**Padded swivel bar stool with backrest**

**Who it is for**
- Diners and home kitchens with a 36 inch (914 mm) counter.
- Customers want the bright-metal diner look, and back support for a long meal. Sitters turn to talk, to eat and to get off.

**Use**
- The seat and back turn together, all the way round, with no stop and nothing to adjust.
- The sitter can rest both feet whichever way the seat faces.
- Seat top 580 to 660 mm above the floor; foot support 280 to 380 mm below it.
- Seat at least 330 mm across. The back reaches at least 280 mm above it.
- Stools stand at 750 mm centres, so nothing may leave a 750 mm circle as the seat turns.
- At most 13 kg, since staff lift the stools on to the counter to mop.

**Strength**
- Sitter up to 130 kg: 1,300 N on the seat.
- 400 N rearward near the top of the back, with the seat facing any way.
- 800 N downward anywhere on the foot support.
- Stability to EN 1022, tested before launch.

**Environment**
- Indoors, on hard and slightly uneven tile. Spills, daily wet wiping, shoes on the metalwork.
- Staff must be able to retighten every structural screw with hand tools, without opening the upholstery.

**Business**
- 2,000 a year.
- Works cost up to €120, with tooling paid off over the first two years.

**Our shop**
- We are a small contract furniture maker, working in tube, wood and upholstery.
- Our press can close the end of a tube but can't dent or flatten it partway along. We have no deep-drawing press.

The designer's answer:

**1. What the loads do to a stool**

The finished stool weighs 12.2 kg, so with the sitter the floor carries about 1,420 N. Three cases size the frame:
- Leaning back between two legs puts that weight on two feet, 710 N each.
- Leaning straight over one leg can put all of it on one foot, just before the stool tips.
- The 400 N on the back acts 930 mm above the floor, 389 mm above the point where the back is held in the seat.

**2. Four legs or a column**

A column on a floor disc is the obvious rival. To reach as far as my feet do in their weakest direction, 207 mm, the disc is 414 mm across. With 1,420 N at its edge, 177 mm from a 60 mm column, 4 mm plate is at 228 MPa even if its whole width works. It needs 5 mm. Disc and column then weigh 6.6 kg against 3.0 kg for four tube legs, which takes the stool to 15.8 kg. The 13 kg limit decides for legs.

The legs are two inverted U hoops of 25.4 x 2 mm S355 tube, crossing under the seat. One could lie on top of the other, but then two swivel bolts need spacers 25.4 mm taller than the rest. Our press can't flatten the crossing. So one hoop runs through, and the other is two halves, coped and welded to it all round. All four swivel seats are then level.

**3. Where the feet and the footring go**

A ring outside the legs gives an unbroken foot support. Legs that try to spread press against it instead of pulling on its bolts. Its centre line has a radius of 207 mm, and its top is 297 mm above the floor.

The price is that such a ring easily lies outside the line between two feet, where a foot on it can tip the stool. With straight splayed legs and the same feet, it would sit about 37 mm outside. So each leg leans 6 degrees, kicks out below the ring, and ends at 6 degrees again.

The feet touch the floor 293 mm from the axis, which puts the tipping line, 207 mm out, under the ring. With the feet 35 mm further in, the ring would lie 25 mm outside that line. With nobody seated, at most 874 N on it would then tip the stool (120 x 182 / 25), and a heavy user climbing on could do that.

The wider stance lengthens the foot's lever about the ring bolt from 78 to 113 mm. Tube of 1.5 mm S235 has 430 mm³ of section left there beside its bolt holes. It would be at 187 MPa with 710 N on the foot, but at 373 MPa with all 1,420 N, far past its 235 MPa yield. So the hoops are bent from the posts' 2 mm S355 tube, which has 536 mm³ left and sees 299 MPa of its 355, for about 0.7 kg more.

**4. Joining round tube to round tube**

We can't dent the leg to seat the ring. A zinc saddle on each leg is hollowed for both tubes and has a ledge on which the ring rests. A peg hangs it in the leg until the bolt is in.

A flat screw head would touch a bare tube only along its crown, and stand fully proud. Each head therefore sits on a zinc bush that stands on the tube's far wall. The same bush serves ring and back posts, so one die makes all eight.

Between legs, the ring is at 92 MPa as a straight beam (800 N x 293 mm / 4, over 636 mm³).

**5. Turning**

A bought 165 mm ball-bearing swivel, rated for 150 kg, costs less than tooling our own races. Its holes lie 97 mm from the axis, on the straight part of the hoops. Moulded spacers seat its flat plate on round tube. The turning bolt heads pass 5.4 mm above the fixed screw heads.

**6. Getting the sitter's weight past a thin pan**

The visible seat pan is 1 mm steel, 356 mm across. If the board sat on its rim, the floor would carry 1,300 N inward over 81 mm; as a cantilever strip that is about 1,000 MPa. Two beech battens, 52 mm tall, take the weight from the 18 mm plywood board straight to the swivel.

**7. Holding the back**

One post would carry 400 N x 389 mm = 156 Nm, or 290 MPa at its bolt hole. Two posts halve that to 145 MPa, in 25.4 x 2 mm S355 tube. The footring's 1.5 mm S235 tube would be at 181 MPa of its 235, too close for a part that flexes at every lean.

Each post's tail runs into the pan between two grooved plywood cradles. Two bolts 84 mm apart go up from outside through floor, cradles and tail into T-nuts in the board, so staff can retighten them.

The back is a 12 mm plywood core, curved to a 330 mm radius, with 20 mm of foam. A covered card panel hides the staples. Millboard behind the core lets the back screws clamp on something solid.

**8. Making it at 2,000 a year**

- Hoops and posts: CNC bent at one radius, 60 mm, drilled on straight tube, chromed. The hoops are welded first.
- Footring: rolled in two halves, drilled, butt welded, dressed, chromed.
- Pan: spun on a split mandrel. A drawing die at an assumed €40,000 would add €10 to each of the first 4,000 stools, a twelfth of the works cost.
- Saddles and bushes: die cast with draft, tumbled, plated.
- Foot caps and spacers: injection moulded.
- Seat board: routed. Battens and cradles: sawn and drilled, the cradles also grooved.
- Back core: nine veneers glued in a curved press.
- Foams: moulded. Covers: vinyl, stretched and stapled on the seat and the front of the back, glued round the card at the rear.
- Card and millboard: cut on steel-rule dies. Bead round the seat: extruded PVC cord, cut to length.
- Bought: swivel, screws, nuts, washers, T-nuts, studs, staples.

**9. Assembly**

1. Weld the hoops and the ring; dress and plate them.
2. Hang the saddles, lower the ring on to them, push in the bushes and bolt up.
3. Put a washer in each foot cap and drive the caps on.
4. Bolt the swivel to the hoops over its spacers.
5. Drive the T-nuts into the board, then add foam and cover, and staple. Glue on battens and upper cradles.
6. Lay the lower cradles and post tails in the pan, join it to the cushion, and bolt from below.
7. Bolt the seat to the swivel.
8. Upholster the back, nail on its rear panel, and screw it to the posts.

**10. Check against the brief**

- Full turn: met, 5.4 mm clear.
- Feet supported all round: met.
- Seat height: met, 620 mm unloaded.
- Foot support: met, 323 mm below the seat.
- Seat width: met, 370 mm.
- Back height: met, 336 mm above the seat at its middle.
- 750 mm circle: met, about 640 mm at the posts.
- Mass: met, 12.2 kg.
- Uneven tile: open. Four fixed feet can rock, with only 4 mm of TPE under each cap washer. Either that give proves enough, or the feet need levellers.
- Wet wiping and shoes: undecided until the chrome has a specified thickness and has been tested for rust and wear.
- 1,300 N on the seat: swivel rating met; whole seat to be tested.
- 400 N on the back: to be tested. The stool must be held for it: free on the floor, it tips between two legs at about 316 N even with a full sitter (1,420 x 207 / 930). The posts take a single push at 145 MPa of their 355; fatigue at their bolt holes is still to be worked out. If the push goes straight over one leg with a full sitter, that leg is at 299 MPa of its 355 beside the ring bolt (1,420 x 113 / 536 mm³). At the swivel bolt the lever is 196 mm, which means 519 MPa unless the ring takes a share. I must work out that share before release, and thicken the hoop tube if it is too small. The welded crossing and the swivel, which sees about 175 Nm of tilt, need the test.
- 800 N on the foot support: not shown yet. The ring's 92 MPa of 235 leaves out the twist from its 61 mm bow between legs, to be worked out at the screw holes; whole joint to be tested.
- EN 1022: to be tested, as sums alone can't settle it. With 600 N seated 25 mm behind centre, it takes 117 N on the back to tip the stool (600 x 182 / 930), plus a little for the stool's own weight. With nobody seated, a foot on the middle of the ring presses on the tipping line or inside it. Climbing on from the back's side, with a foot on the outer half of the ring, must be tested too.
- Retightening: met. The swivel's lower screws need the seat unbolted first, but no upholstery opened.
- Works cost: not costed. Spinning the pan, sharing one bush and buying the swivel serve it.

I won't release the model that follows until the sums and choices left open above are settled, and the stool has passed its tests and been costed against the €120.

design.py (build123d, millimetres) builds the pieces and their assembly, and ends with product, the parts list, where each made piece names the folder of its shop programs. Its other words: bodies: what moves as one, the first standing still; joins: how the copies of a body hold; joints: a tree, each at 0 in the pose drawn; order: each copy with the way it comes from, and how far; show: about six seconds of the product at work; seat: steadied by a rider; carries: the load of its use; yearly: how many are made in a year; spec: the ratings, loads, sizes and flows of such a product.

FILE: design.py
"""Diner swivel stool: chrome tube base, round cushion in a ribbed pan, curved backrest."""
from functools import cache
from math import cos, degrees, pi, radians, sin, tan

from build123d import *
from build123d.topology.shape_core import SkipClean


# Tube and bolts
tube_d, bend_r = 25.4, 60
tube_r = tube_d / 2
leg_wall, ring_wall, post_wall = 2, 1.5, 2
m6_hole, m5_hole = 6.6, 5.5
sunk_d, bush_d, bush_l = 12.5, 12, 21  # screw heads are sunk on bushes where a press would dimple the tube
notch_d, key_h = 4.5, 2.2  # two keys of each bush stand beside the head in notches of the near wall
pilot_hole, pilot_l, bush_bore = 8.5, 1.3, 6.4  # the pilot of each bush stands in the far wall
cast_play = 0.2  # of keys, pilots and pegs in their holes
saddle_d, saddle_h = 14, 1.5  # saddle washers for 1 inch tube seat the nuts
washer_d, washer_t = 18, 1.6  # ISO 7093 M6

# Leg hoops and footring
hoop_z, leg_lean = 474, 6
kick_top, kick_low, kick_angle = 222, 124, 45.6  # the feet stand out until the tipping line is under the ring
horn_x = 4.5  # one hoop runs through; the other is two halves, coped from here and welded to it
ring_r, ring_z, ring_seam = 207, 284, 45  # rolled as two halves, whose welds are dressed flush
ledge_w, ledge_t, ledge_run = 20, 2, 3  # the ring drops on to the ledge of a saddle on each leg, where a press would dent the leg
peg_hole, peg_x, peg_l = 4, 9, 4  # each saddle hangs in its leg by a peg above the bolt

# Foot caps
cap_h, cap_top_d, cap_low_d, cap_sole_r, cap_edge_r = 23, 29, 33, 60, 4
cap_bore, cap_floor, disc_t = 25, 4, 1.5  # grips 1 inch tube
cap_rib_z, cap_rib_h, cap_rib_r = (11, 17), 0.2, 1  # grip rings in the bore

# Swivel: a 6.5 inch ball-bearing stool swivel with four M6 bolts a plate
spacer_d, spacer_h = 16, 2
swivel_w, swivel_h, swivel_t, swivel_bolt_r = 165, 19, 2.5, 97
race_r, kingpin_d = 60, 12
swivel_z = hoop_z + tube_r + spacer_h

# Seat; its own frame has the backrest toward -y
seat_turn = 40
pan_d, pan_h, pan_corner = 356, 65, 10
pan_t, pan_centre_hole, seat_bolt_hole = 1, 10, 8
rim_r, rim_w, rim_rise = 2, 2.6, 0.5  # the rim is rolled inward under the welt
groove_z, groove_pitch, groove_count, groove_w, groove_depth = 18, 15, 3, 10, 2.2
batten_l, batten_w, batten_h = 180, 36, 52
board_d, board_t, rebate_w, rebate_depth = 345, 18, 16, 3
vent_r = 35
vinyl, wrap = 0.9, 15
cushion = [(board_d / 2, 0), (184, 10.5), (173, 23), (145, 32.5), (90, 38), (0, 40)]  # radius, height over the board
welt_d = 6
welt_r = board_d / 2 + vinyl + welt_d / 2
pan_z = swivel_z + swivel_h
board_z = pan_z + pan_t + batten_h
seat_staples = 56

# Backrest; s runs along the rear face of the core from its middle
back_y, back_z, back_lean = 44, 895, 11.3
back_top_w, back_low_w, back_h, back_corner = 404, 338, 248, 48
core_r = 330
core_end = 195  # the ends are routed square to the curve at this s
core_t, pad_t, pad_edge_r, card_t = 12, 20, 18, 2
panel_inset = 3
packer_inset, rear_hole = 25, 7
hem_t, hem_gap = 2, 0.4  # the hems of the backrest are folded double
card_r = core_r + 2 * hem_t
rear_r = card_r + card_t + vinyl
studs = [(side * 164, z) for side in (-1, 1) for z in (104, 2)]
stud_d, stud_h = 19, 4
nail_d, nail_l, stud_hole, back_staples = 1.6, 16, 3, 56

# Posts
post_s, post_z, post_skew, post_tip, screw_pitch = 133, -35, 2.7, 101, 78
flat_l, flat_run = 20, 1.2 * tube_d
flat_w = pi * (tube_d - post_wall) / 2 + post_wall
tail_end, tail_screw_y = 60, 42
opening_l, opening_h, opening_angle = 59, 28.5, 58.3  # ovals in the pan wall, to either side of the back

# Cradles: each tail is clamped between two, which stand as high as the battens
cradle_w, lower_cradle_h, upper_cradle_h = 25, 25, 12
cradle_depth = (lower_cradle_h + tube_d + upper_cradle_h - batten_h) / 2
tail_z = board_z - upper_cradle_h + cradle_depth - tube_r

# T-nuts: thread, barrel diameter, barrel length, flange diameter
seat_nut, back_nut, flange_t = (6, 7.5, 12, 19), (5, 6.5, 10, 17), 1.2

LOW = (Align.CENTER, Align.CENTER, Align.MIN)
HIGH = (Align.CENTER, Align.CENTER, Align.MAX)
QUARTERS = [Rot(Z=90 * k) for k in range(4)]

# Centre line of one leg, from under the seat to the end of the tube
leg_up = Vector(-sin(radians(leg_lean)), 0, cos(radians(leg_lean)))
leg_out = Vector(leg_up.Z, 0, -leg_up.X)
ring_point = Vector(ring_r, 0, ring_z)
leg_point = ring_point - leg_out * (tube_d + ledge_t)
shoulder = leg_point + leg_up * ((hoop_z - leg_point.Z) / leg_up.Z)
knee = leg_point + leg_up * ((kick_top - leg_point.Z) / leg_up.Z)
ankle = knee + Vector(tan(radians(kick_angle)), 0, -1) * (kick_top - kick_low)
sole = ankle + leg_up * ((cap_sole_r * (1 - leg_up.Z) - kick_low) / leg_up.Z)
leg_path = [shoulder, knee, ankle, sole + leg_up * (cap_floor + disc_t)]
hoop_path = [Vector(-p.X, 0, p.Z) for p in reversed(leg_path)] + leg_path
half_path = [Vector(horn_x, 0, hoop_z)] + leg_path
foot = Location(Plane(sole, z_dir=leg_up))
ring_bolt = Location(Plane(ring_point + leg_out * tube_r, x_dir=leg_up, z_dir=leg_out))
ledge = ring_bolt * Pos(Z=-tube_d - ledge_t)

seat = Rot(Z=seat_turn)
back = Location((0, back_y, back_z), (back_lean, 0, 0))


def on_back(s, z, r):
    """A place on the backrest at radius r; its y points to the sitter."""
    return Rot(Z=degrees(s / core_r)) * Pos(0, -r, z)


def post_place(side):
    """A post in the backrest's frame, from midway between its screws; side 1 is +x."""
    return on_back(side * post_s, post_z, rear_r + tube_r) * Rot(Y=-side * post_skew)


upright = Plane(back * post_place(1))
elbow = upright.origin - upright.z_dir * ((upright.origin.Z - tail_z) / upright.z_dir.Z)
tail_x = elbow.X
tail_screws = [(side * tail_x, y) for side in (-1, 1) for y in (-tail_screw_y, tail_screw_y)]
seat_bolts, vents = ([(r, 0), (0, r), (-r, 0), (0, -r)] for r in (swivel_bolt_r, vent_r))
openings = [Rot(Z=side * opening_angle) * Pos(0, -pan_d / 2, tail_z - pan_z) * Rot(X=90) for side in (-1, 1)]
bolt_pitch = swivel_bolt_r * 2**0.5
back_screws = [post_place(side) * Pos(0, tube_r, z) * Rot(X=90) for side in (-1, 1) for z in (-screw_pitch / 2, screw_pitch / 2)]
rear_holes = [(place.position.X, place.position.Z) for place in back_screws]
stud_holes = [on_back(s, z, rear_r) * Rot(X=90) for s, z in studs]
post_screws = [Pos(0, -tube_r, z) * Rot(X=90) for z in (-screw_pitch / 2, screw_pitch / 2)]


def post_path(side):
    """Tail end, elbow and tip of a post, in its own frame."""
    own = Plane(back * post_place(side))
    return [own.to_local_coords(Vector(side * tail_x, y, tail_z)) for y in (tail_end, elbow.Y)] + [Vector(0, 0, post_tip)]


def through(places, d):
    """Holes in a tube: the mouth of each, with z pointing out, its diameter and its depth."""
    return [(place, d, tube_d + 4) for place in places]


def sunk(places):
    """The same for a bush and its screw head, with y along the tube: notches, pilot hole, and the near wall opened."""
    notches = [(place * Pos(Y=side * sunk_d / 2), notch_d, tube_r) for place in places for side in (-1, 1)]
    return notches + through(places, pilot_hole) + [(place, sunk_d, tube_r) for place in places]


def post_holes(side):
    own = (back * post_place(side)).inverse()
    tail = [own * Pos(side * tail_x, y, tail_z - tube_r) * Rot(X=180) for y in (-tail_screw_y, tail_screw_y)]
    return through(tail, m6_hole) + sunk(post_screws)


ring_holes = sunk([Pos(Z=-ring_z) * turn * ring_bolt for turn in QUARTERS[1:3]])
leg_bolts = [Pos(swivel_bolt_r, 0, hoop_z + tube_r), ledge]
half_holes = through(leg_bolts, m6_hole) + [(ledge * Pos(X=peg_x), peg_hole, tube_r)]
hoop_holes = half_holes + [(Rot(Z=180) * place, d, depth) for place, d, depth in half_holes]


# ---- Base

def legs(corners, holes):
    """A bent and drilled tube."""
    with BuildPart() as part:
        with BuildLine() as path:
            FilletPolyline(corners, radius=bend_r)
        with BuildSketch(Plane(path.line @ 0, z_dir=path.line % 0)):
            Circle(tube_r)
            Circle(tube_r - leg_wall, mode=Mode.SUBTRACT)
        sweep()
        for place, d, depth in holes:
            with Locations(place):
                Hole(d / 2, depth)
    return part.part


def make_lower_hoop():
    return legs(hoop_path, hoop_holes)


def make_half_hoop():
    with BuildPart() as part:
        add(legs(half_path, half_holes))
        with BuildSketch(Plane.XZ), Locations((0, hoop_z)):
            Circle(tube_r)
        extrude(amount=tube_d, both=True, mode=Mode.SUBTRACT)
    return part.part


def make_footring():
    """Half of the ring; the two are butt welded midway between the legs."""
    with BuildPart() as part, SkipClean():
        with BuildSketch(Plane.XZ.rotated((0, 0, ring_seam))), Locations((ring_r, 0)):
            Circle(tube_r)
            Circle(tube_r - ring_wall, mode=Mode.SUBTRACT)
        revolve(axis=Axis.Z, revolution_arc=180)
        for place, d, depth in ring_holes:
            with Locations(place):
                Hole(d / 2, depth)
    return part.part


def make_ring_saddle():
    """Hollowed for a leg along x and hung in it by a peg; the ledge for the footring is open upward."""
    with BuildPart() as part:
        with BuildSketch(Plane.XY.offset(ledge_t / 2)):
            with Locations((ledge_run / 2, 0)):
                SlotCenterToCenter(ledge_run, ledge_w)
            Circle(m6_hole / 2, mode=Mode.SUBTRACT)
        extrude(amount=ledge_w / 3, both=True, taper=2)
        with Locations((0, 0, -tube_r)):
            Cylinder(tube_r, 2 * ledge_w, rotation=(0, 90, 0), mode=Mode.SUBTRACT)
        with BuildSketch(Plane.XZ), Locations((tube_r, ledge_t + tube_r)):
            SlotCenterToCenter(tube_d, tube_d)
        revolve(axis=Axis.Z.located(ledge.inverse()), mode=Mode.SUBTRACT)
        with BuildSketch(), Locations((peg_x, 0)):
            Circle((peg_hole - cast_play) / 2)
        extrude(amount=-peg_l, taper=1)
    return part.part


def make_bush():
    """Carries a sunk screw head on the far wall of a tube along y, to which its nose is rounded; keys and pilot hold it in both walls."""
    with BuildPart() as part:
        with BuildSketch() as keys, GridLocations(0, sunk_d, 1, 2):
            Circle((notch_d - cast_play) / 2)
        with BuildSketch():
            Circle(bush_d / 2)
        extrude(amount=-bush_l, taper=1)
        with BuildSketch(Plane.XZ):
            SlotOverall(2 * bush_l, tube_d - 2 * post_wall, rotation=90)
        extrude(amount=bush_d, both=True, mode=Mode.INTERSECT)
        with BuildSketch(Plane.XY.offset(pilot_l - bush_l)):
            Circle((pilot_hole - cast_play) / 2)
        extrude(amount=-2 * pilot_l, taper=1)
        with BuildSketch(Plane.XZ):
            SlotOverall(2 * (bush_l + pilot_l), tube_d - 2 * (post_wall - pilot_l), rotation=90)
        extrude(amount=bush_d, both=True, mode=Mode.INTERSECT)
        with BuildSketch():
            add(keys.sketch)
            Circle(sunk_d / 2, mode=Mode.SUBTRACT)
        extrude(amount=key_h, taper=2)
        with BuildSketch(Plane.XY.offset(-bush_l / 2)):
            Circle(bush_bore / 2)
        extrude(amount=bush_l, both=True, taper=-1, mode=Mode.SUBTRACT)
    return part.part


def make_foot_cap():
    with BuildPart() as part:
        with BuildSketch(Plane.XZ) as section:
            with BuildLine():
                rim = (cap_low_d / 2, cap_sole_r - (cap_sole_r**2 - cap_low_d**2 / 4) ** 0.5)
                RadiusArc((0, 0), rim, -cap_sole_r)
                Polyline(rim, (cap_top_d / 2, cap_h), (cap_bore / 2, cap_h), (cap_bore / 2, cap_floor), (0, cap_floor), (0, 0))
            make_face()
            fillet(section.vertices().sort_by(Axis.X)[-1], cap_edge_r)
            with Locations(*[(cap_bore / 2 - cap_rib_h + cap_rib_r, z) for z in cap_rib_z]):
                Circle(cap_rib_r)
        revolve(axis=Axis.Z)
    return part.part


def saddle(d, height, taper):
    """A ring that is flat on top and hollowed for a tube along x."""
    with BuildPart() as part:
        with BuildSketch():
            Circle(d / 2)
            Circle(m6_hole / 2, mode=Mode.SUBTRACT)
        extrude(amount=-height - d / 4, taper=taper)
        with Locations((0, 0, -height - tube_r)):
            Cylinder(tube_r, 2 * d, rotation=(0, 90, 0), mode=Mode.SUBTRACT)
    return part.part


def make_spacer():
    """Seats the flat swivel plate on the round hoop."""
    return saddle(spacer_d, spacer_h, taper=1)


# ---- Seat

def pan_line():
    """Inside of the pan wall, from the middle of the floor to the rim."""
    r = pan_d / 2 - pan_t
    with BuildLine() as line:
        points = [(0, pan_t), (r, pan_t)]
        for k in range(groove_count):
            z = groove_z + k * groove_pitch
            points += [(r, z - groove_w / 2), (r - groove_depth, z), (r, z + groove_w / 2)]
        points += [(r, pan_h - pan_t - rim_rise), (r - rim_w, pan_h - pan_t)]
        FilletPolyline(*points, radius=[pan_corner - pan_t] + [5, 4, 5] * groove_count + [rim_r])
    return line.wire()


def make_pan():
    with BuildPart() as part:
        with BuildSketch(Plane.XZ):
            with BuildLine():
                add(pan_line())
                offset(amount=pan_t, side=Side.RIGHT)
            make_face()
        revolve(axis=Axis.Z)
        for places, d in (([(0, 0)], pan_centre_hole), (seat_bolts + tail_screws, seat_bolt_hole)):
            with Locations(*places):
                Hole(d / 2, 2 * pan_t)
        with BuildSketch(*openings):
            Ellipse(opening_l / 2, opening_h / 2)
        extrude(amount=10, both=True, mode=Mode.SUBTRACT)
    return part.part


def make_batten():
    """Carries the board on the pan floor, right over the swivel."""
    with BuildPart() as part:
        Box(batten_l, batten_w, batten_h, align=LOW)
        with GridLocations(bolt_pitch, 0, 2, 1):
            Hole(seat_bolt_hole / 2)
    return part.part


def cradle(height):
    """A block grooved for a post tail; its ends are mitred to clear the pan wall."""
    with BuildPart() as part:
        with BuildSketch():
            Trapezoid(2 * tail_end + cradle_w, cradle_w, 45)
        extrude(amount=height)
        with Locations((0, 0, height - cradle_depth + tube_r)):
            Cylinder(tube_r, 3 * tail_end, rotation=(0, 90, 0), mode=Mode.SUBTRACT)
        with GridLocations(2 * tail_screw_y, 0, 2, 1):
            Hole(m6_hole / 2)
    return part.part


def make_lower_cradle():
    return cradle(lower_cradle_h)


def make_upper_cradle():
    return cradle(upper_cradle_h)


def make_seat_board():
    """The rebate takes the pleated hem of the cover clear of the cradles; the vents let the foam breathe."""
    with BuildPart() as part:
        Cylinder(board_d / 2 - rebate_w, rebate_depth, align=LOW)
        with Locations((0, 0, rebate_depth)):
            Cylinder(board_d / 2, board_t - rebate_depth, align=LOW)
        with Locations(*seat_bolts, *tail_screws, *vents):
            Hole(seat_nut[1] / 2)
    return part.part


def cushion_section(low):
    """Half section of the cushion, from the crown down to low; 0 is the top of the board."""
    with BuildSketch() as section:
        with BuildLine():
            Spline(cushion, tangents=((0.9, 0.45), (-1, 0)), tangent_scalars=(1, 1))
            Polyline(cushion[-1], (0, low), *[(board_d / 2, z) for z in sorted({low, 0})])
        make_face()
    return section.sketch


def make_seat_foam():
    with BuildPart() as part:
        with BuildSketch(Plane.XZ):
            add(cushion_section(0))
        revolve(axis=Axis.Z)
    return part.part


def make_seat_cover():
    hem = rebate_depth - board_t
    with BuildPart() as part:
        with BuildSketch(Plane.XZ):
            add(cushion_section(hem))
            offset(amount=vinyl)
            split(bisect_by=Plane.YZ)
            add(cushion_section(hem), mode=Mode.SUBTRACT)
            with Locations((0, hem)):
                Rectangle(board_d - 2 * wrap, 4 * vinyl, mode=Mode.SUBTRACT)
        revolve(axis=Axis.Z)
    return part.part


def make_welt():
    with BuildPart() as part:
        Torus(welt_r, welt_d / 2)
    return part.part


# ---- Posts and backrest

def post(side):
    tail, bend, tip = post_path(side)
    flat_z = post_tip - flat_l
    with BuildPart() as part:
        with BuildLine():
            FilletPolyline(tail, bend, (0, 0, flat_z - flat_run), radius=bend_r)
        with BuildSketch(Plane(tail, z_dir=bend - tail)):
            Circle(tube_r)
            Circle(tube_r - post_wall, mode=Mode.SUBTRACT)
        sweep()
        # The top is pressed shut against the backrest and rounded.
        for inset, mode in ((0, Mode.ADD), (post_wall - 0.15, Mode.SUBTRACT)):
            with BuildSketch(Plane.XY.offset(flat_z - flat_run)):
                size = tube_d - 2 * inset - 0.2
                RectangleRounded(size, size, size / 2 - 0.1)
            with BuildSketch(Plane.XY.offset(flat_z)), Locations((0, tube_r - post_wall)):
                RectangleRounded(flat_w - 2 * inset, 2 * (post_wall - inset), 0.1)
            loft(ruled=True, mode=mode)
        with BuildSketch(Plane.XZ.offset(-tube_r)):
            with Locations((0, flat_z)):
                SlotOverall(2 * flat_l, flat_w, rotation=90)
                Rectangle(flat_w, 2 * flat_l, align=(Align.CENTER, Align.MAX), mode=Mode.SUBTRACT)
        extrude(amount=2 * post_wall)
        for place, d, depth in post_holes(side):
            with Locations(place):
                Hole(d / 2, depth)
    return part.part


def make_left_post():
    return post(-1)


def make_right_post():
    return post(1)


def back_outline(inset=0):
    """The backrest laid flat."""
    with BuildSketch() as sketch:
        Polygon(*[(x / 2, z / 2) for x, z in ((-back_low_w, -back_h), (back_low_w, -back_h), (back_top_w, back_h), (-back_top_w, back_h))], align=None)
        fillet(sketch.vertices(), back_corner)
        if inset:
            offset(amount=-inset)
    return sketch.wire()


def fanned(edge, depth):
    """An edge of the flat outline, carried along the backrest's radii onto the plane y = -depth."""
    points = [(depth * tan(p.X / core_r), -depth, p.Y) for p in edge.positions([k / 8 for k in range(9)])]
    ends = [Vector(depth / core_r / cos((edge @ u).X / core_r) ** 2 * (edge % u).X, 0, (edge % u).Y) for u in (0, 1)]
    return Edge.make_spline(points, [end * edge.length / 8 for end in ends], parameters=list(range(9)), scale=False)


@cache
def back_slab(inset, inner, outer):
    """The outline bent to the backrest's curve between two radii, with its edges square to the faces."""
    edges = back_outline(inset).edges()
    with BuildPart() as part:
        add(Solid.make_loft([Wire([fanned(edge, depth) for edge in edges]) for depth in (core_r / 2, core_r + 20)], ruled=True))
        with BuildSketch():
            Circle(outer)
            Circle(inner, mode=Mode.SUBTRACT)
        extrude(amount=back_h, both=True, mode=Mode.INTERSECT)
    return part.part


def curved_faces(slab):
    """The hollow face and the outer face of a slab."""
    return slab.faces().filter_by(GeomType.CYLINDER).sort_by(Axis.Y, reverse=True)


def padded(grow, outer):
    """Foam and core as one shape with a rounded front edge, grown all round."""
    with BuildPart() as part:
        add(back_slab(-grow, core_r - core_t - pad_t - grow, outer))
        fillet(curved_faces(part)[0].edges(), pad_edge_r + grow)
    return part.part


def hem_cut(inset, r):
    """The opening inside a hem that starts at radius r, and the gap between its two layers."""
    with BuildPart() as part:
        add(back_slab(inset - 5, r + (hem_t - hem_gap) / 2, r + (hem_t + hem_gap) / 2))
        add(back_slab(inset + wrap - vinyl, r, r + hem_t), mode=Mode.SUBTRACT)
        add(back_slab(inset + wrap, r - 1, r + hem_t + 1))
    return part.part


def make_back_core():
    """Veneers glued up in a curved press, then routed at each end."""
    with BuildPart() as part:
        with BuildSketch():
            Circle(core_r)
            Circle(core_r - core_t, mode=Mode.SUBTRACT)
        extrude(amount=back_h / 2, both=True)
        for s in (-core_end, core_end):
            with BuildSketch(on_back(s, 0, core_r + 1) * Rot(X=90)), Locations((-s, 0)):
                add(Face(back_outline()))
            extrude(amount=-core_r, mode=Mode.INTERSECT)
        with Locations(*back_screws):
            Hole(back_nut[1] / 2, 2 * core_t)
    return part.part


def make_back_foam():
    return padded(0, core_r - core_t)


def make_back_cover():
    with BuildPart() as part:
        add(padded(vinyl, core_r + hem_t))
        add(padded(0, core_r), mode=Mode.SUBTRACT)
        add(hem_cut(0, core_r), mode=Mode.SUBTRACT)
    return part.part


def make_packer():
    """Millboard as deep as the two hems, so that the back screws clamp the posts solid on the core."""
    with BuildPart() as part:
        add(back_slab(packer_inset, core_r, card_r))
        with Locations(*back_screws):
            Hole(m5_hole / 2, core_t)
    return part.part


def make_rear_card():
    with BuildPart() as part:
        add(back_slab(panel_inset, card_r, card_r + card_t))
        with Locations(*back_screws):
            Hole(m5_hole / 2, core_t)
        with Locations(*stud_holes):
            Hole(stud_hole / 2, core_t)
    return part.part


def rear_flap(grow):
    """The last layer of the rear hem, which is trimmed along y to the outline of the panel."""
    face = curved_faces(back_slab(panel_inset - vinyl - grow, card_r, rear_r))[1]
    with BuildPart() as part:
        with BuildSketch():
            Circle(card_r - (hem_t + hem_gap) / 2)
            Circle(card_r - hem_t, mode=Mode.SUBTRACT)
        extrude(amount=back_h, both=True)
        add(Solid.extrude(face, (0, 20, 0)), mode=Mode.INTERSECT)
    return part.part


def make_rear_cover():
    with BuildPart() as part:
        add(back_slab(panel_inset - vinyl, card_r - hem_t / 2, rear_r))
        add(back_slab(panel_inset, card_r, card_r + card_t), mode=Mode.SUBTRACT)
        add(back_slab(panel_inset + 1, card_r - hem_t, card_r - 0.5))
        add(rear_flap(0))
        add(hem_cut(panel_inset, card_r - hem_t), mode=Mode.SUBTRACT)
        with BuildSketch(Plane.XZ), Locations(*rear_holes):
            Circle(rear_hole / 2)
        extrude(amount=rear_r, mode=Mode.SUBTRACT)
    return part.part


# ---- Bought parts

def swivel_plate():
    """A square plate with its holes on x and y, and a ball race pressed into it."""
    rise = swivel_h / 2 - swivel_t
    with BuildPart() as part:
        with BuildSketch():
            RectangleRounded(swivel_w, swivel_w, 10, rotation=45)
            Circle(race_r + 15, mode=Mode.SUBTRACT)
            with Locations(*seat_bolts):
                Circle(m6_hole / 2, mode=Mode.SUBTRACT)
        extrude(amount=swivel_t)
        with BuildSketch(Plane.XZ):
            face = [(kingpin_d / 2, rise), (race_r - 10, rise), (race_r - 4, rise - 3), (race_r + 4, rise - 3), (race_r + 8, rise), (race_r + 15, 0)]
            Polygon(*face, *[(r, z + swivel_t) for r, z in reversed(face)], align=None)
        revolve(axis=Axis.Z)
    return part.part


def make_swivel_base():
    with BuildPart() as part:
        add(swivel_plate())
        with Locations((0, 0, swivel_h / 2)):
            Cylinder(kingpin_d / 2 - 0.1, 2 * swivel_t)
        with Locations((0, 0, swivel_h / 2 - swivel_t - 2), (0, 0, swivel_h / 2 + swivel_t)):
            Cylinder(kingpin_d, 2, align=LOW)
    return part.part


def make_swivel_top():
    return swivel_plate()

def make_screw(d, length):
    """ISO 7045 pan head with a cross recess."""
    head_d, head_h = {5: (9.5, 3.7), 6: (12, 4.6)}[d]
    with BuildPart() as part:
        Cylinder(head_d / 2, head_h, align=LOW)
        fillet(part.edges().sort_by(Axis.Z)[-1], 0.65 * head_h)
        Cylinder(d / 2, length, align=HIGH)
        with BuildSketch(Plane.XY.offset(head_h)):
            Rectangle(d, d / 5)
            Rectangle(d / 5, d)
        extrude(amount=-head_h / 2, mode=Mode.SUBTRACT)
    return part.part

def make_bolt(length):
    """ISO 4017 M6."""
    with BuildPart() as part:
        with BuildSketch():
            RegularPolygon(5, 6, major_radius=False)
        extrude(amount=4)
        Cylinder(3, length, align=HIGH)
    return part.part


def make_nut(dome):
    """M6 nut with a nylon insert: DIN 986 with a dome, ISO 7040 without."""
    with BuildPart() as part:
        with BuildSketch():
            RegularPolygon(5, 6, major_radius=False)
        extrude(amount=5.2)
        Cylinder(4.7, 12 if dome else 7, align=LOW)
        fillet(part.edges().sort_by(Axis.Z)[-1], 4.6 if dome else 0.7)
        Cylinder(3, 10.3, align=LOW, mode=Mode.SUBTRACT)
    return part.part


def make_washer(outside, thickness):
    with BuildPart() as part:
        Cylinder(outside / 2, thickness, align=LOW)
        Hole(3.2)
    return part.part


def make_saddle_washer():
    return saddle(saddle_d, saddle_h, taper=0)


def make_t_nut(thread, barrel, length, flange):
    with BuildPart() as part:
        Cylinder(flange / 2, flange_t, align=LOW)
        Cylinder(barrel / 2, length, align=HIGH)
        Hole(thread / 2)
    return part.part


def make_stud():
    """A nail under a hollow, stamped dome."""
    with BuildPart() as part:
        with BuildSketch(Plane.XZ):
            with BuildLine():
                dome = TangentArc((0, stud_h), (stud_d / 2, 0), tangent=(1, 0))
                hollow = TangentArc((nail_d / 2, stud_h - 0.5), (stud_d / 2 - 0.7, 0), tangent=(1, 0))
                Line(dome @ 1, hollow @ 1)
                Polyline(hollow @ 0, (nail_d / 2, 2 - nail_l), (0, -nail_l), dome @ 0)
            make_face()
        revolve(axis=Axis.Z)
    return part.part


def make_staple():
    with BuildPart() as part:
        Box(10, 1.2, 0.6)
        with GridLocations(9.4, 0, 2, 1):
            Box(0.6, 1.2, 12, align=HIGH)
    return part.part


# ---- Places of the fasteners; z points the way each comes from

def back_staple(u):
    """A staple along the middle of the hem, u of the way round it."""
    line = back_outline(wrap / 2)
    return on_back((line @ u).X, (line @ u).Y, core_r + hem_t) * Rot(X=90) * Rot(Z=(line % u).get_signed_angle(Vector(1, 0)))


under_board = Pos(0, board_d / 2 - wrap / 2, board_z + rebate_depth - vinyl) * Rot(X=180)
seat_staple_places = [seat * Rot(Z=360 * k / seat_staples) * under_board for k in range(seat_staples)]
back_staple_places = [seat * back * back_staple(k / back_staples) for k in range(back_staples)]
flange_seat = ((core_r - core_t) ** 2 - (back_nut[3] / 2) ** 2) ** 0.5
stud_places = [seat * back * place for place in stud_holes]
back_screw_places = [seat * back * place * Pos(Z=post_wall + bush_l) for place in back_screws]
back_nut_places = [seat * back * place * Pos(Z=flange_seat - rear_r) * Rot(X=180) for place in back_screws]
ring_saddle_places = [turn * ledge for turn in QUARTERS]
ring_screw_places = [turn * ring_bolt * Pos(Z=ring_wall + bush_l - tube_d) for turn in QUARTERS]
swivel_places = [turn * Pos(swivel_bolt_r, 0, swivel_z) for turn in QUARTERS]
lock_nut_places, dome_nut_places = ([turn * place * Pos(Z=-tube_d - saddle_h) * Rot(X=180) for turn in QUARTERS] for place in leg_bolts)
cradle_places = [seat * Rot(Z=angle) * Pos(Y=tail_x) for angle in (90, -90)]
post_screw_places = [seat * Pos(x, y, pan_z) * Rot(X=180) for x, y in tail_screws]

if __name__ == "__main__":
    cap, spacer, batten, staple, stud = make_foot_cap(), make_spacer(), make_batten(), make_staple(), make_stud()
    washer, disc, saddle_washer = make_washer(washer_d, washer_t), make_washer(cap_bore, disc_t), make_saddle_washer()
    dome_nut, lock_nut, bush, ring_saddle = make_nut(dome=True), make_nut(dome=False), make_bush(), make_ring_saddle()
    half_hoop, half_ring, lower_cradle, upper_cradle = make_half_hoop(), make_footring(), make_lower_cradle(), make_upper_cradle()
    ring_screw, swivel_screw, back_screw, bolt = make_screw(6, 60), make_screw(6, 40), make_screw(5, 40), make_bolt(70)
    m6_t_nut, m5_t_nut = make_t_nut(*seat_nut), make_t_nut(*back_nut)
    assembly = Compound(children=[
        Location() * make_lower_hoop(),  # Lower hoop-1
        *[turn * half_hoop for turn in QUARTERS[1::2]],  # Half hoop
        *[turn * Pos(Z=ring_z) * half_ring for turn in QUARTERS[::2]],  # Footring
        *[place * ring_saddle for place in ring_saddle_places],  # Ring saddle
        *[place * bush for place in ring_screw_places + back_screw_places],  # Bush
        *[place * ring_screw for place in ring_screw_places],  # Ring screw
        *[place * saddle_washer for place in dome_nut_places + lock_nut_places],  # Saddle washer
        *[place * dome_nut for place in dome_nut_places],  # Dome nut
        *[place * lock_nut for place in lock_nut_places],  # Lock nut
        *[turn * foot * cap for turn in QUARTERS],  # Foot cap
        *[turn * foot * Pos(Z=cap_floor) * disc for turn in QUARTERS],  # Cap washer
        *[place * spacer for place in swivel_places],  # Spacer
        Pos(Z=swivel_z) * make_swivel_base(),  # Swivel base-1
        *[place * Pos(Z=swivel_t) * swivel_screw for place in swivel_places],  # Swivel screw
        seat * Pos(Z=pan_z) * Rot(X=180) * make_swivel_top(),  # Swivel top-1
        seat * Pos(Z=pan_z) * make_pan(),  # Pan-1
        *[seat * Rot(Z=45) * Pos(0, side * bolt_pitch / 2, pan_z + pan_t) * batten for side in (-1, 1)],  # Batten
        seat * Pos(Z=board_z) * make_seat_board(),  # Seat board-1
        *[seat * Pos(x, y, board_z + board_t) * m6_t_nut for x, y in seat_bolts + tail_screws],  # Seat T-nut
        seat * Pos(Z=board_z + board_t) * make_seat_foam(),  # Seat foam-1
        seat * Pos(Z=board_z + board_t) * make_seat_cover(),  # Seat cover-1
        *[place * staple for place in seat_staple_places + back_staple_places],  # Staple
        seat * Pos(Z=pan_z + pan_h + welt_d / 2) * make_welt(),  # Welt-1
        *[seat * Pos(x, y, pan_z - swivel_t) * Rot(X=180) * bolt for x, y in seat_bolts],  # Seat bolt
        seat * back * post_place(-1) * make_left_post(),  # Left post-1
        seat * back * post_place(1) * make_right_post(),  # Right post-1
        *[place * Pos(Z=pan_z + pan_t) * lower_cradle for place in cradle_places],  # Lower cradle
        *[place * Pos(Z=board_z) * Rot(Y=180) * upper_cradle for place in cradle_places],  # Upper cradle
        *[place * washer for place in post_screw_places],  # Washer
        *[place * Pos(Z=washer_t) * bolt for place in post_screw_places],  # Post screw
        seat * back * make_back_core(),  # Back core-1
        *[place * m5_t_nut for place in back_nut_places],  # Back T-nut
        seat * back * make_back_foam(),  # Back foam-1
        seat * back * make_back_cover(),  # Back cover-1
        seat * back * make_packer(),  # Packer-1
        seat * back * make_rear_card(),  # Rear card-1
        seat * back * make_rear_cover(),  # Rear cover-1
        *[place * stud for place in stud_places],  # Stud
        *[place * back_screw for place in back_screw_places],  # Back screw
    ])


def copies(name, last, first=1):
    return [f"{name}-{k}" for k in range(first, last + 1)]


def each(names, places, travel):
    """One step a copy, each coming in along the z of its place."""
    return [{"put": [name], "from": Plane(place).z_dir, "travel": travel} for name, place in zip(names, places)]


def t_nut(thread, barrel, length, flange):
    return {"bought": f"pronged T-nut M{thread} x {length}", "material": "steel", "finish": "zinc steel",
            "threads": [{"male": False, "d": thread, "pitch": {5: 0.8, 6: 1}[thread], "from": [0, 0, flange_t], "to": [0, 0, -length]}]}


UP, DOWN = [0, 0, 1], [0, 0, -1]
ahead, facing = Plane(seat).y_dir, Plane(seat * back).y_dir
chrome_tube = {"material": "mild steel S235", "finish": "chrome"}
post_tube = {"material": "structural steel S355", "finish": "chrome"}
grey_vinyl = {"material": "fabric", "finish": "#c8c8ca plastic"}  # the fabric is vinyl on a knitted backing
# Its balls, and the spring on its kingpin that gives the drag, are not drawn
swivel = {"bought": "ball-bearing stool swivel 165 x 165 x 19, 150 kg", "material": "steel", "finish": "blackened steel"}
feet = [turn * foot * Rot(X=180) for turn in QUARTERS]

product = {
    "name": "Diner swivel stool with backrest",
    "yearly": 2000,
    "pieces": {
        "Lower hoop": {"folder": "lower_hoop", **post_tube},
        "Half hoop": {"folder": "half_hoop", **post_tube},
        "Footring": {"folder": "footring", **chrome_tube},
        "Left post": {"folder": "left_post", **post_tube},
        "Right post": {"folder": "right_post", **post_tube},
        "Foot cap": {"folder": "foot_cap", "material": "TPE", "finish": "#757d84 plastic"},
        "Spacer": {"folder": "spacer", "material": "PA6-GF30", "finish": "grey plastic"},
        "Bush": {"folder": "bush", "material": "zinc", "finish": "chrome"},
        "Ring saddle": {"folder": "ring_saddle", "material": "zinc", "finish": "chrome"},
        "Pan": {"folder": "pan", "material": "steel DC01", "finish": "chrome"},
        "Batten": {"folder": "batten", "material": "beech", "finish": "beech"},
        "Lower cradle": {"folder": "lower_cradle", "material": "plywood", "finish": "plywood"},
        "Upper cradle": {"folder": "upper_cradle", "material": "plywood", "finish": "plywood"},
        "Seat board": {"folder": "seat_board", "material": "plywood", "finish": "plywood"},
        "Seat foam": {"folder": "seat_foam", "material": "foam", "finish": "#e6dcb4 plastic"},
        "Seat cover": {"folder": "seat_cover", **grey_vinyl},
        "Welt": {"folder": "welt", **grey_vinyl, "material": "PVC"},
        "Back core": {"folder": "back_core", "material": "plywood", "finish": "plywood"},
        "Back foam": {"folder": "back_foam", "material": "foam", "finish": "#e6dcb4 plastic"},
        "Back cover": {"folder": "back_cover", **grey_vinyl},
        "Packer": {"folder": "packer", "material": "card", "finish": "card"},
        "Rear card": {"folder": "rear_card", "material": "card", "finish": "card"},
        "Rear cover": {"folder": "rear_cover", **grey_vinyl},
        "Swivel base": swivel,
        "Swivel top": swivel,
        "Saddle washer": {"bought": "saddle washer M6 for 25.4 mm tube, 14 x 1.5", "material": "steel", "finish": "chrome"},
        "Washer": {"bought": "wide washer ISO 7093, 6.4 x 18 x 1.6", "material": "steel", "finish": "zinc steel"},
        "Ring screw": {"bought": "ISO7045 M6x60", "finish": "chrome"},  # tightened to 3.5 Nm
        "Swivel screw": {"bought": "ISO7045 M6x40"},  # tightened to 3 Nm
        "Post screw": {"bought": "ISO4017 M6x70"},  # tightened to 2.5 Nm; with a nylon locking patch
        "Back screw": {"bought": "ISO7045 M5x40", "finish": "chrome"},  # with a nylon locking patch
        "Seat bolt": {"bought": "ISO4017 M6x70"},  # with a nylon locking patch
        "Lock nut": {"bought": "ISO7040 M6"},
        "Dome nut": {"bought": "nylon-insert dome nut DIN 986 M6", "material": "steel", "finish": "chrome",
                     "threads": [{"male": False, "d": 6, "pitch": 1, "from": [0, 0, 0], "to": [0, 0, 7.5]}]},
        # Lies behind the grip rings, and keeps the tube from cutting through its cap
        "Cap washer": {"bought": "penny washer 6.4 x 25 x 1.5", "material": "steel", "finish": "zinc steel"},
        "Seat T-nut": t_nut(*seat_nut),
        "Back T-nut": t_nut(*back_nut),
        "Stud": {"bought": "upholstery nail 1.6 x 20 overall, head 19", "material": "steel", "finish": "chrome"},
        "Staple": {"bought": "upholstery staple 10 x 12", "material": "steel", "finish": "zinc steel"},
    },
    "bodies": {
        "base": ["Lower hoop-1"],
        "seat": ["Swivel top-1", "Pan-1", "Seat board-1", "Seat foam-1", "Seat cover-1", "Welt-1", "Left post-1", "Right post-1",
                 "Back core-1", "Back foam-1", "Back cover-1", "Packer-1", "Rear card-1", "Rear cover-1",
                 *copies("Seat T-nut", 8), *copies("Staple", seat_staples + back_staples), *copies("Bush", 8, 5),
                 *[copy for name in ("Batten", "Lower cradle", "Upper cradle") for copy in copies(name, 2)],
                 *[copy for name in ("Seat bolt", "Post screw", "Washer", "Back T-nut", "Stud", "Back screw") for copy in copies(name, 4)]],
    },
    "joins": [
        *[[half, "Lower hoop-1", "weld"] for half in copies("Half hoop", 2)],  # MIG, all round, before plating
        ["Footring-1", "Footring-2", "weld"],  # two MIG butt seams, dressed flush before plating
        *[[cap, leg, "press"] for cap, leg in zip(copies("Foot cap", 4), ("Lower hoop-1", "Half hoop-1", "Lower hoop-1", "Half hoop-2"))],
        # T-nuts hold by four prongs driven into the wood, which are not drawn
        *[[nut, "Seat board-1", "press"] for nut in copies("Seat T-nut", 8)],
        *[[nut, "Back core-1", "press"] for nut in copies("Back T-nut", 4)],
        *[[block, "Seat board-1", "glue"] for block in copies("Batten", 2) + copies("Upper cradle", 2)],
        ["Seat foam-1", "Seat board-1", "glue"],
        ["Welt-1", "Seat cover-1", "sew"],  # by a thin tape along the cord, which is not drawn
        ["Back foam-1", "Back core-1", "glue"],
        ["Packer-1", "Back core-1", "glue"],
        ["Rear cover-1", "Rear card-1", "glue"],
    ],
    "joints": [{"name": "swivel", "type": "hinge", "on": "base", "moves": "seat", "at": [0, 0, swivel_z], "axis": UP}],
    "order": [
        {"put": ["Lower hoop-1"]},
        {"put": ["Half hoop-1"], "from": [0, 1, 0], "travel": 30},
        {"put": ["Half hoop-2"], "from": [0, -1, 0], "travel": 30},
        {"group": "ring", "steps": [{"put": ["Footring-1"]}, {"put": ["Footring-2"], "from": -Plane(Rot(Z=ring_seam)).y_dir, "travel": 30}]},
        *each(copies("Ring saddle", 4), ring_saddle_places, 15),
        {"put": ["@ring"], "from": UP, "travel": 230},
        *each(copies("Bush", 4), ring_screw_places, 30),
        *each(copies("Ring screw", 4), ring_screw_places, 70),
        *each(copies("Saddle washer", 4), dome_nut_places, 20),
        *each(copies("Dome nut", 4), dome_nut_places, 20),
        *[{"group": f"foot {k}", "steps": [{"put": [f"Foot cap-{k}"]}, *each([f"Cap washer-{k}"], [turn * foot], 25)]}
          for k, turn in enumerate(QUARTERS, 1)],
        *each([f"@foot {k}" for k in range(1, 5)], feet, 30),
        {"put": copies("Spacer", 4), "from": UP, "travel": 20},
        {"put": ["Swivel base-1", "Swivel top-1"], "from": UP, "travel": 30},
        {"put": copies("Swivel screw", 4), "from": UP, "travel": 60},
        {"put": copies("Saddle washer", 8, 5), "from": DOWN, "travel": 20},
        {"put": copies("Lock nut", 4), "from": DOWN, "travel": 20},
        {"group": "seat", "steps": [
            {"put": ["Seat board-1"]},
            {"put": copies("Seat T-nut", 8), "from": UP, "travel": 20},
            {"put": ["Seat foam-1"], "from": UP, "travel": 20},
            {"group": "cover", "steps": [{"put": ["Seat cover-1"]}, {"put": ["Welt-1"], "from": DOWN, "travel": 40}]},
            {"put": ["@cover"], "from": UP, "travel": 80},  # stretched over the foam, then its hem is turned under
            {"put": copies("Staple", seat_staples), "from": DOWN, "travel": 20},
            {"put": copies("Batten", 2) + copies("Upper cradle", 2), "from": DOWN, "travel": 20},
            {"group": "pan", "steps": [
                {"put": ["Pan-1"]},
                {"put": copies("Lower cradle", 2), "from": UP, "travel": 80},
                {"put": ["Left post-1", "Right post-1"], "from": -ahead, "travel": 200}]},
            {"put": ["@pan"], "from": DOWN, "travel": 80},
            {"put": copies("Washer", 4), "from": DOWN, "travel": 10},
            {"put": copies("Post screw", 4), "from": DOWN, "travel": 80}]},
        {"put": ["@seat"], "from": UP, "travel": 40},
        {"put": copies("Seat bolt", 4), "from": DOWN, "travel": 75},
        {"group": "backrest", "steps": [
            {"put": ["Back core-1"]},
            *each(copies("Back T-nut", 4), back_nut_places, 15),
            {"put": ["Back foam-1"], "from": facing, "travel": 40},
            {"put": ["Back cover-1"], "from": facing, "travel": 110},  # stretched over the foam, then its hem is turned in
            *each(copies("Staple", seat_staples + back_staples, seat_staples + 1), back_staple_places, 20),
            {"put": ["Packer-1"], "from": -facing, "travel": 80},
            # The rear cover is laid on its card and its hem is then folded round
            {"group": "rear panel", "steps": [{"put": ["Rear card-1"]}, {"put": ["Rear cover-1"], "from": -facing, "travel": 80}]},
            {"put": ["@rear panel"], "from": -facing, "travel": 80},
            *each(copies("Stud", 4), stud_places, 20)]},
        {"put": ["@backrest"], "from": facing, "travel": 80},
        *each(copies("Bush", 8, 5), back_screw_places, 30),
        *each(copies("Back screw", 4), back_screw_places, 45),
    ],
    "show": [{"move": {"swivel": -45}, "seconds": 1.5}, {"move": {"swivel": 360}, "seconds": 4.5}],
    "carries": [{"on": ["Seat cover-1"], "newtons": 1500}],
    "spec": {"size": [None, None, 960], "loads": [
        {"on": "Back core-1", "newtons": 450, "way": -ahead, "at": (seat * back * on_back(0, back_h / 2 - 25, core_r - core_t)).position},
        {"on": "Footring-1", "newtons": 900, "way": DOWN, "at": (Rot(Z=ring_seam + 2) * Pos(ring_r, 0, ring_z + tube_r)).position}]},
}
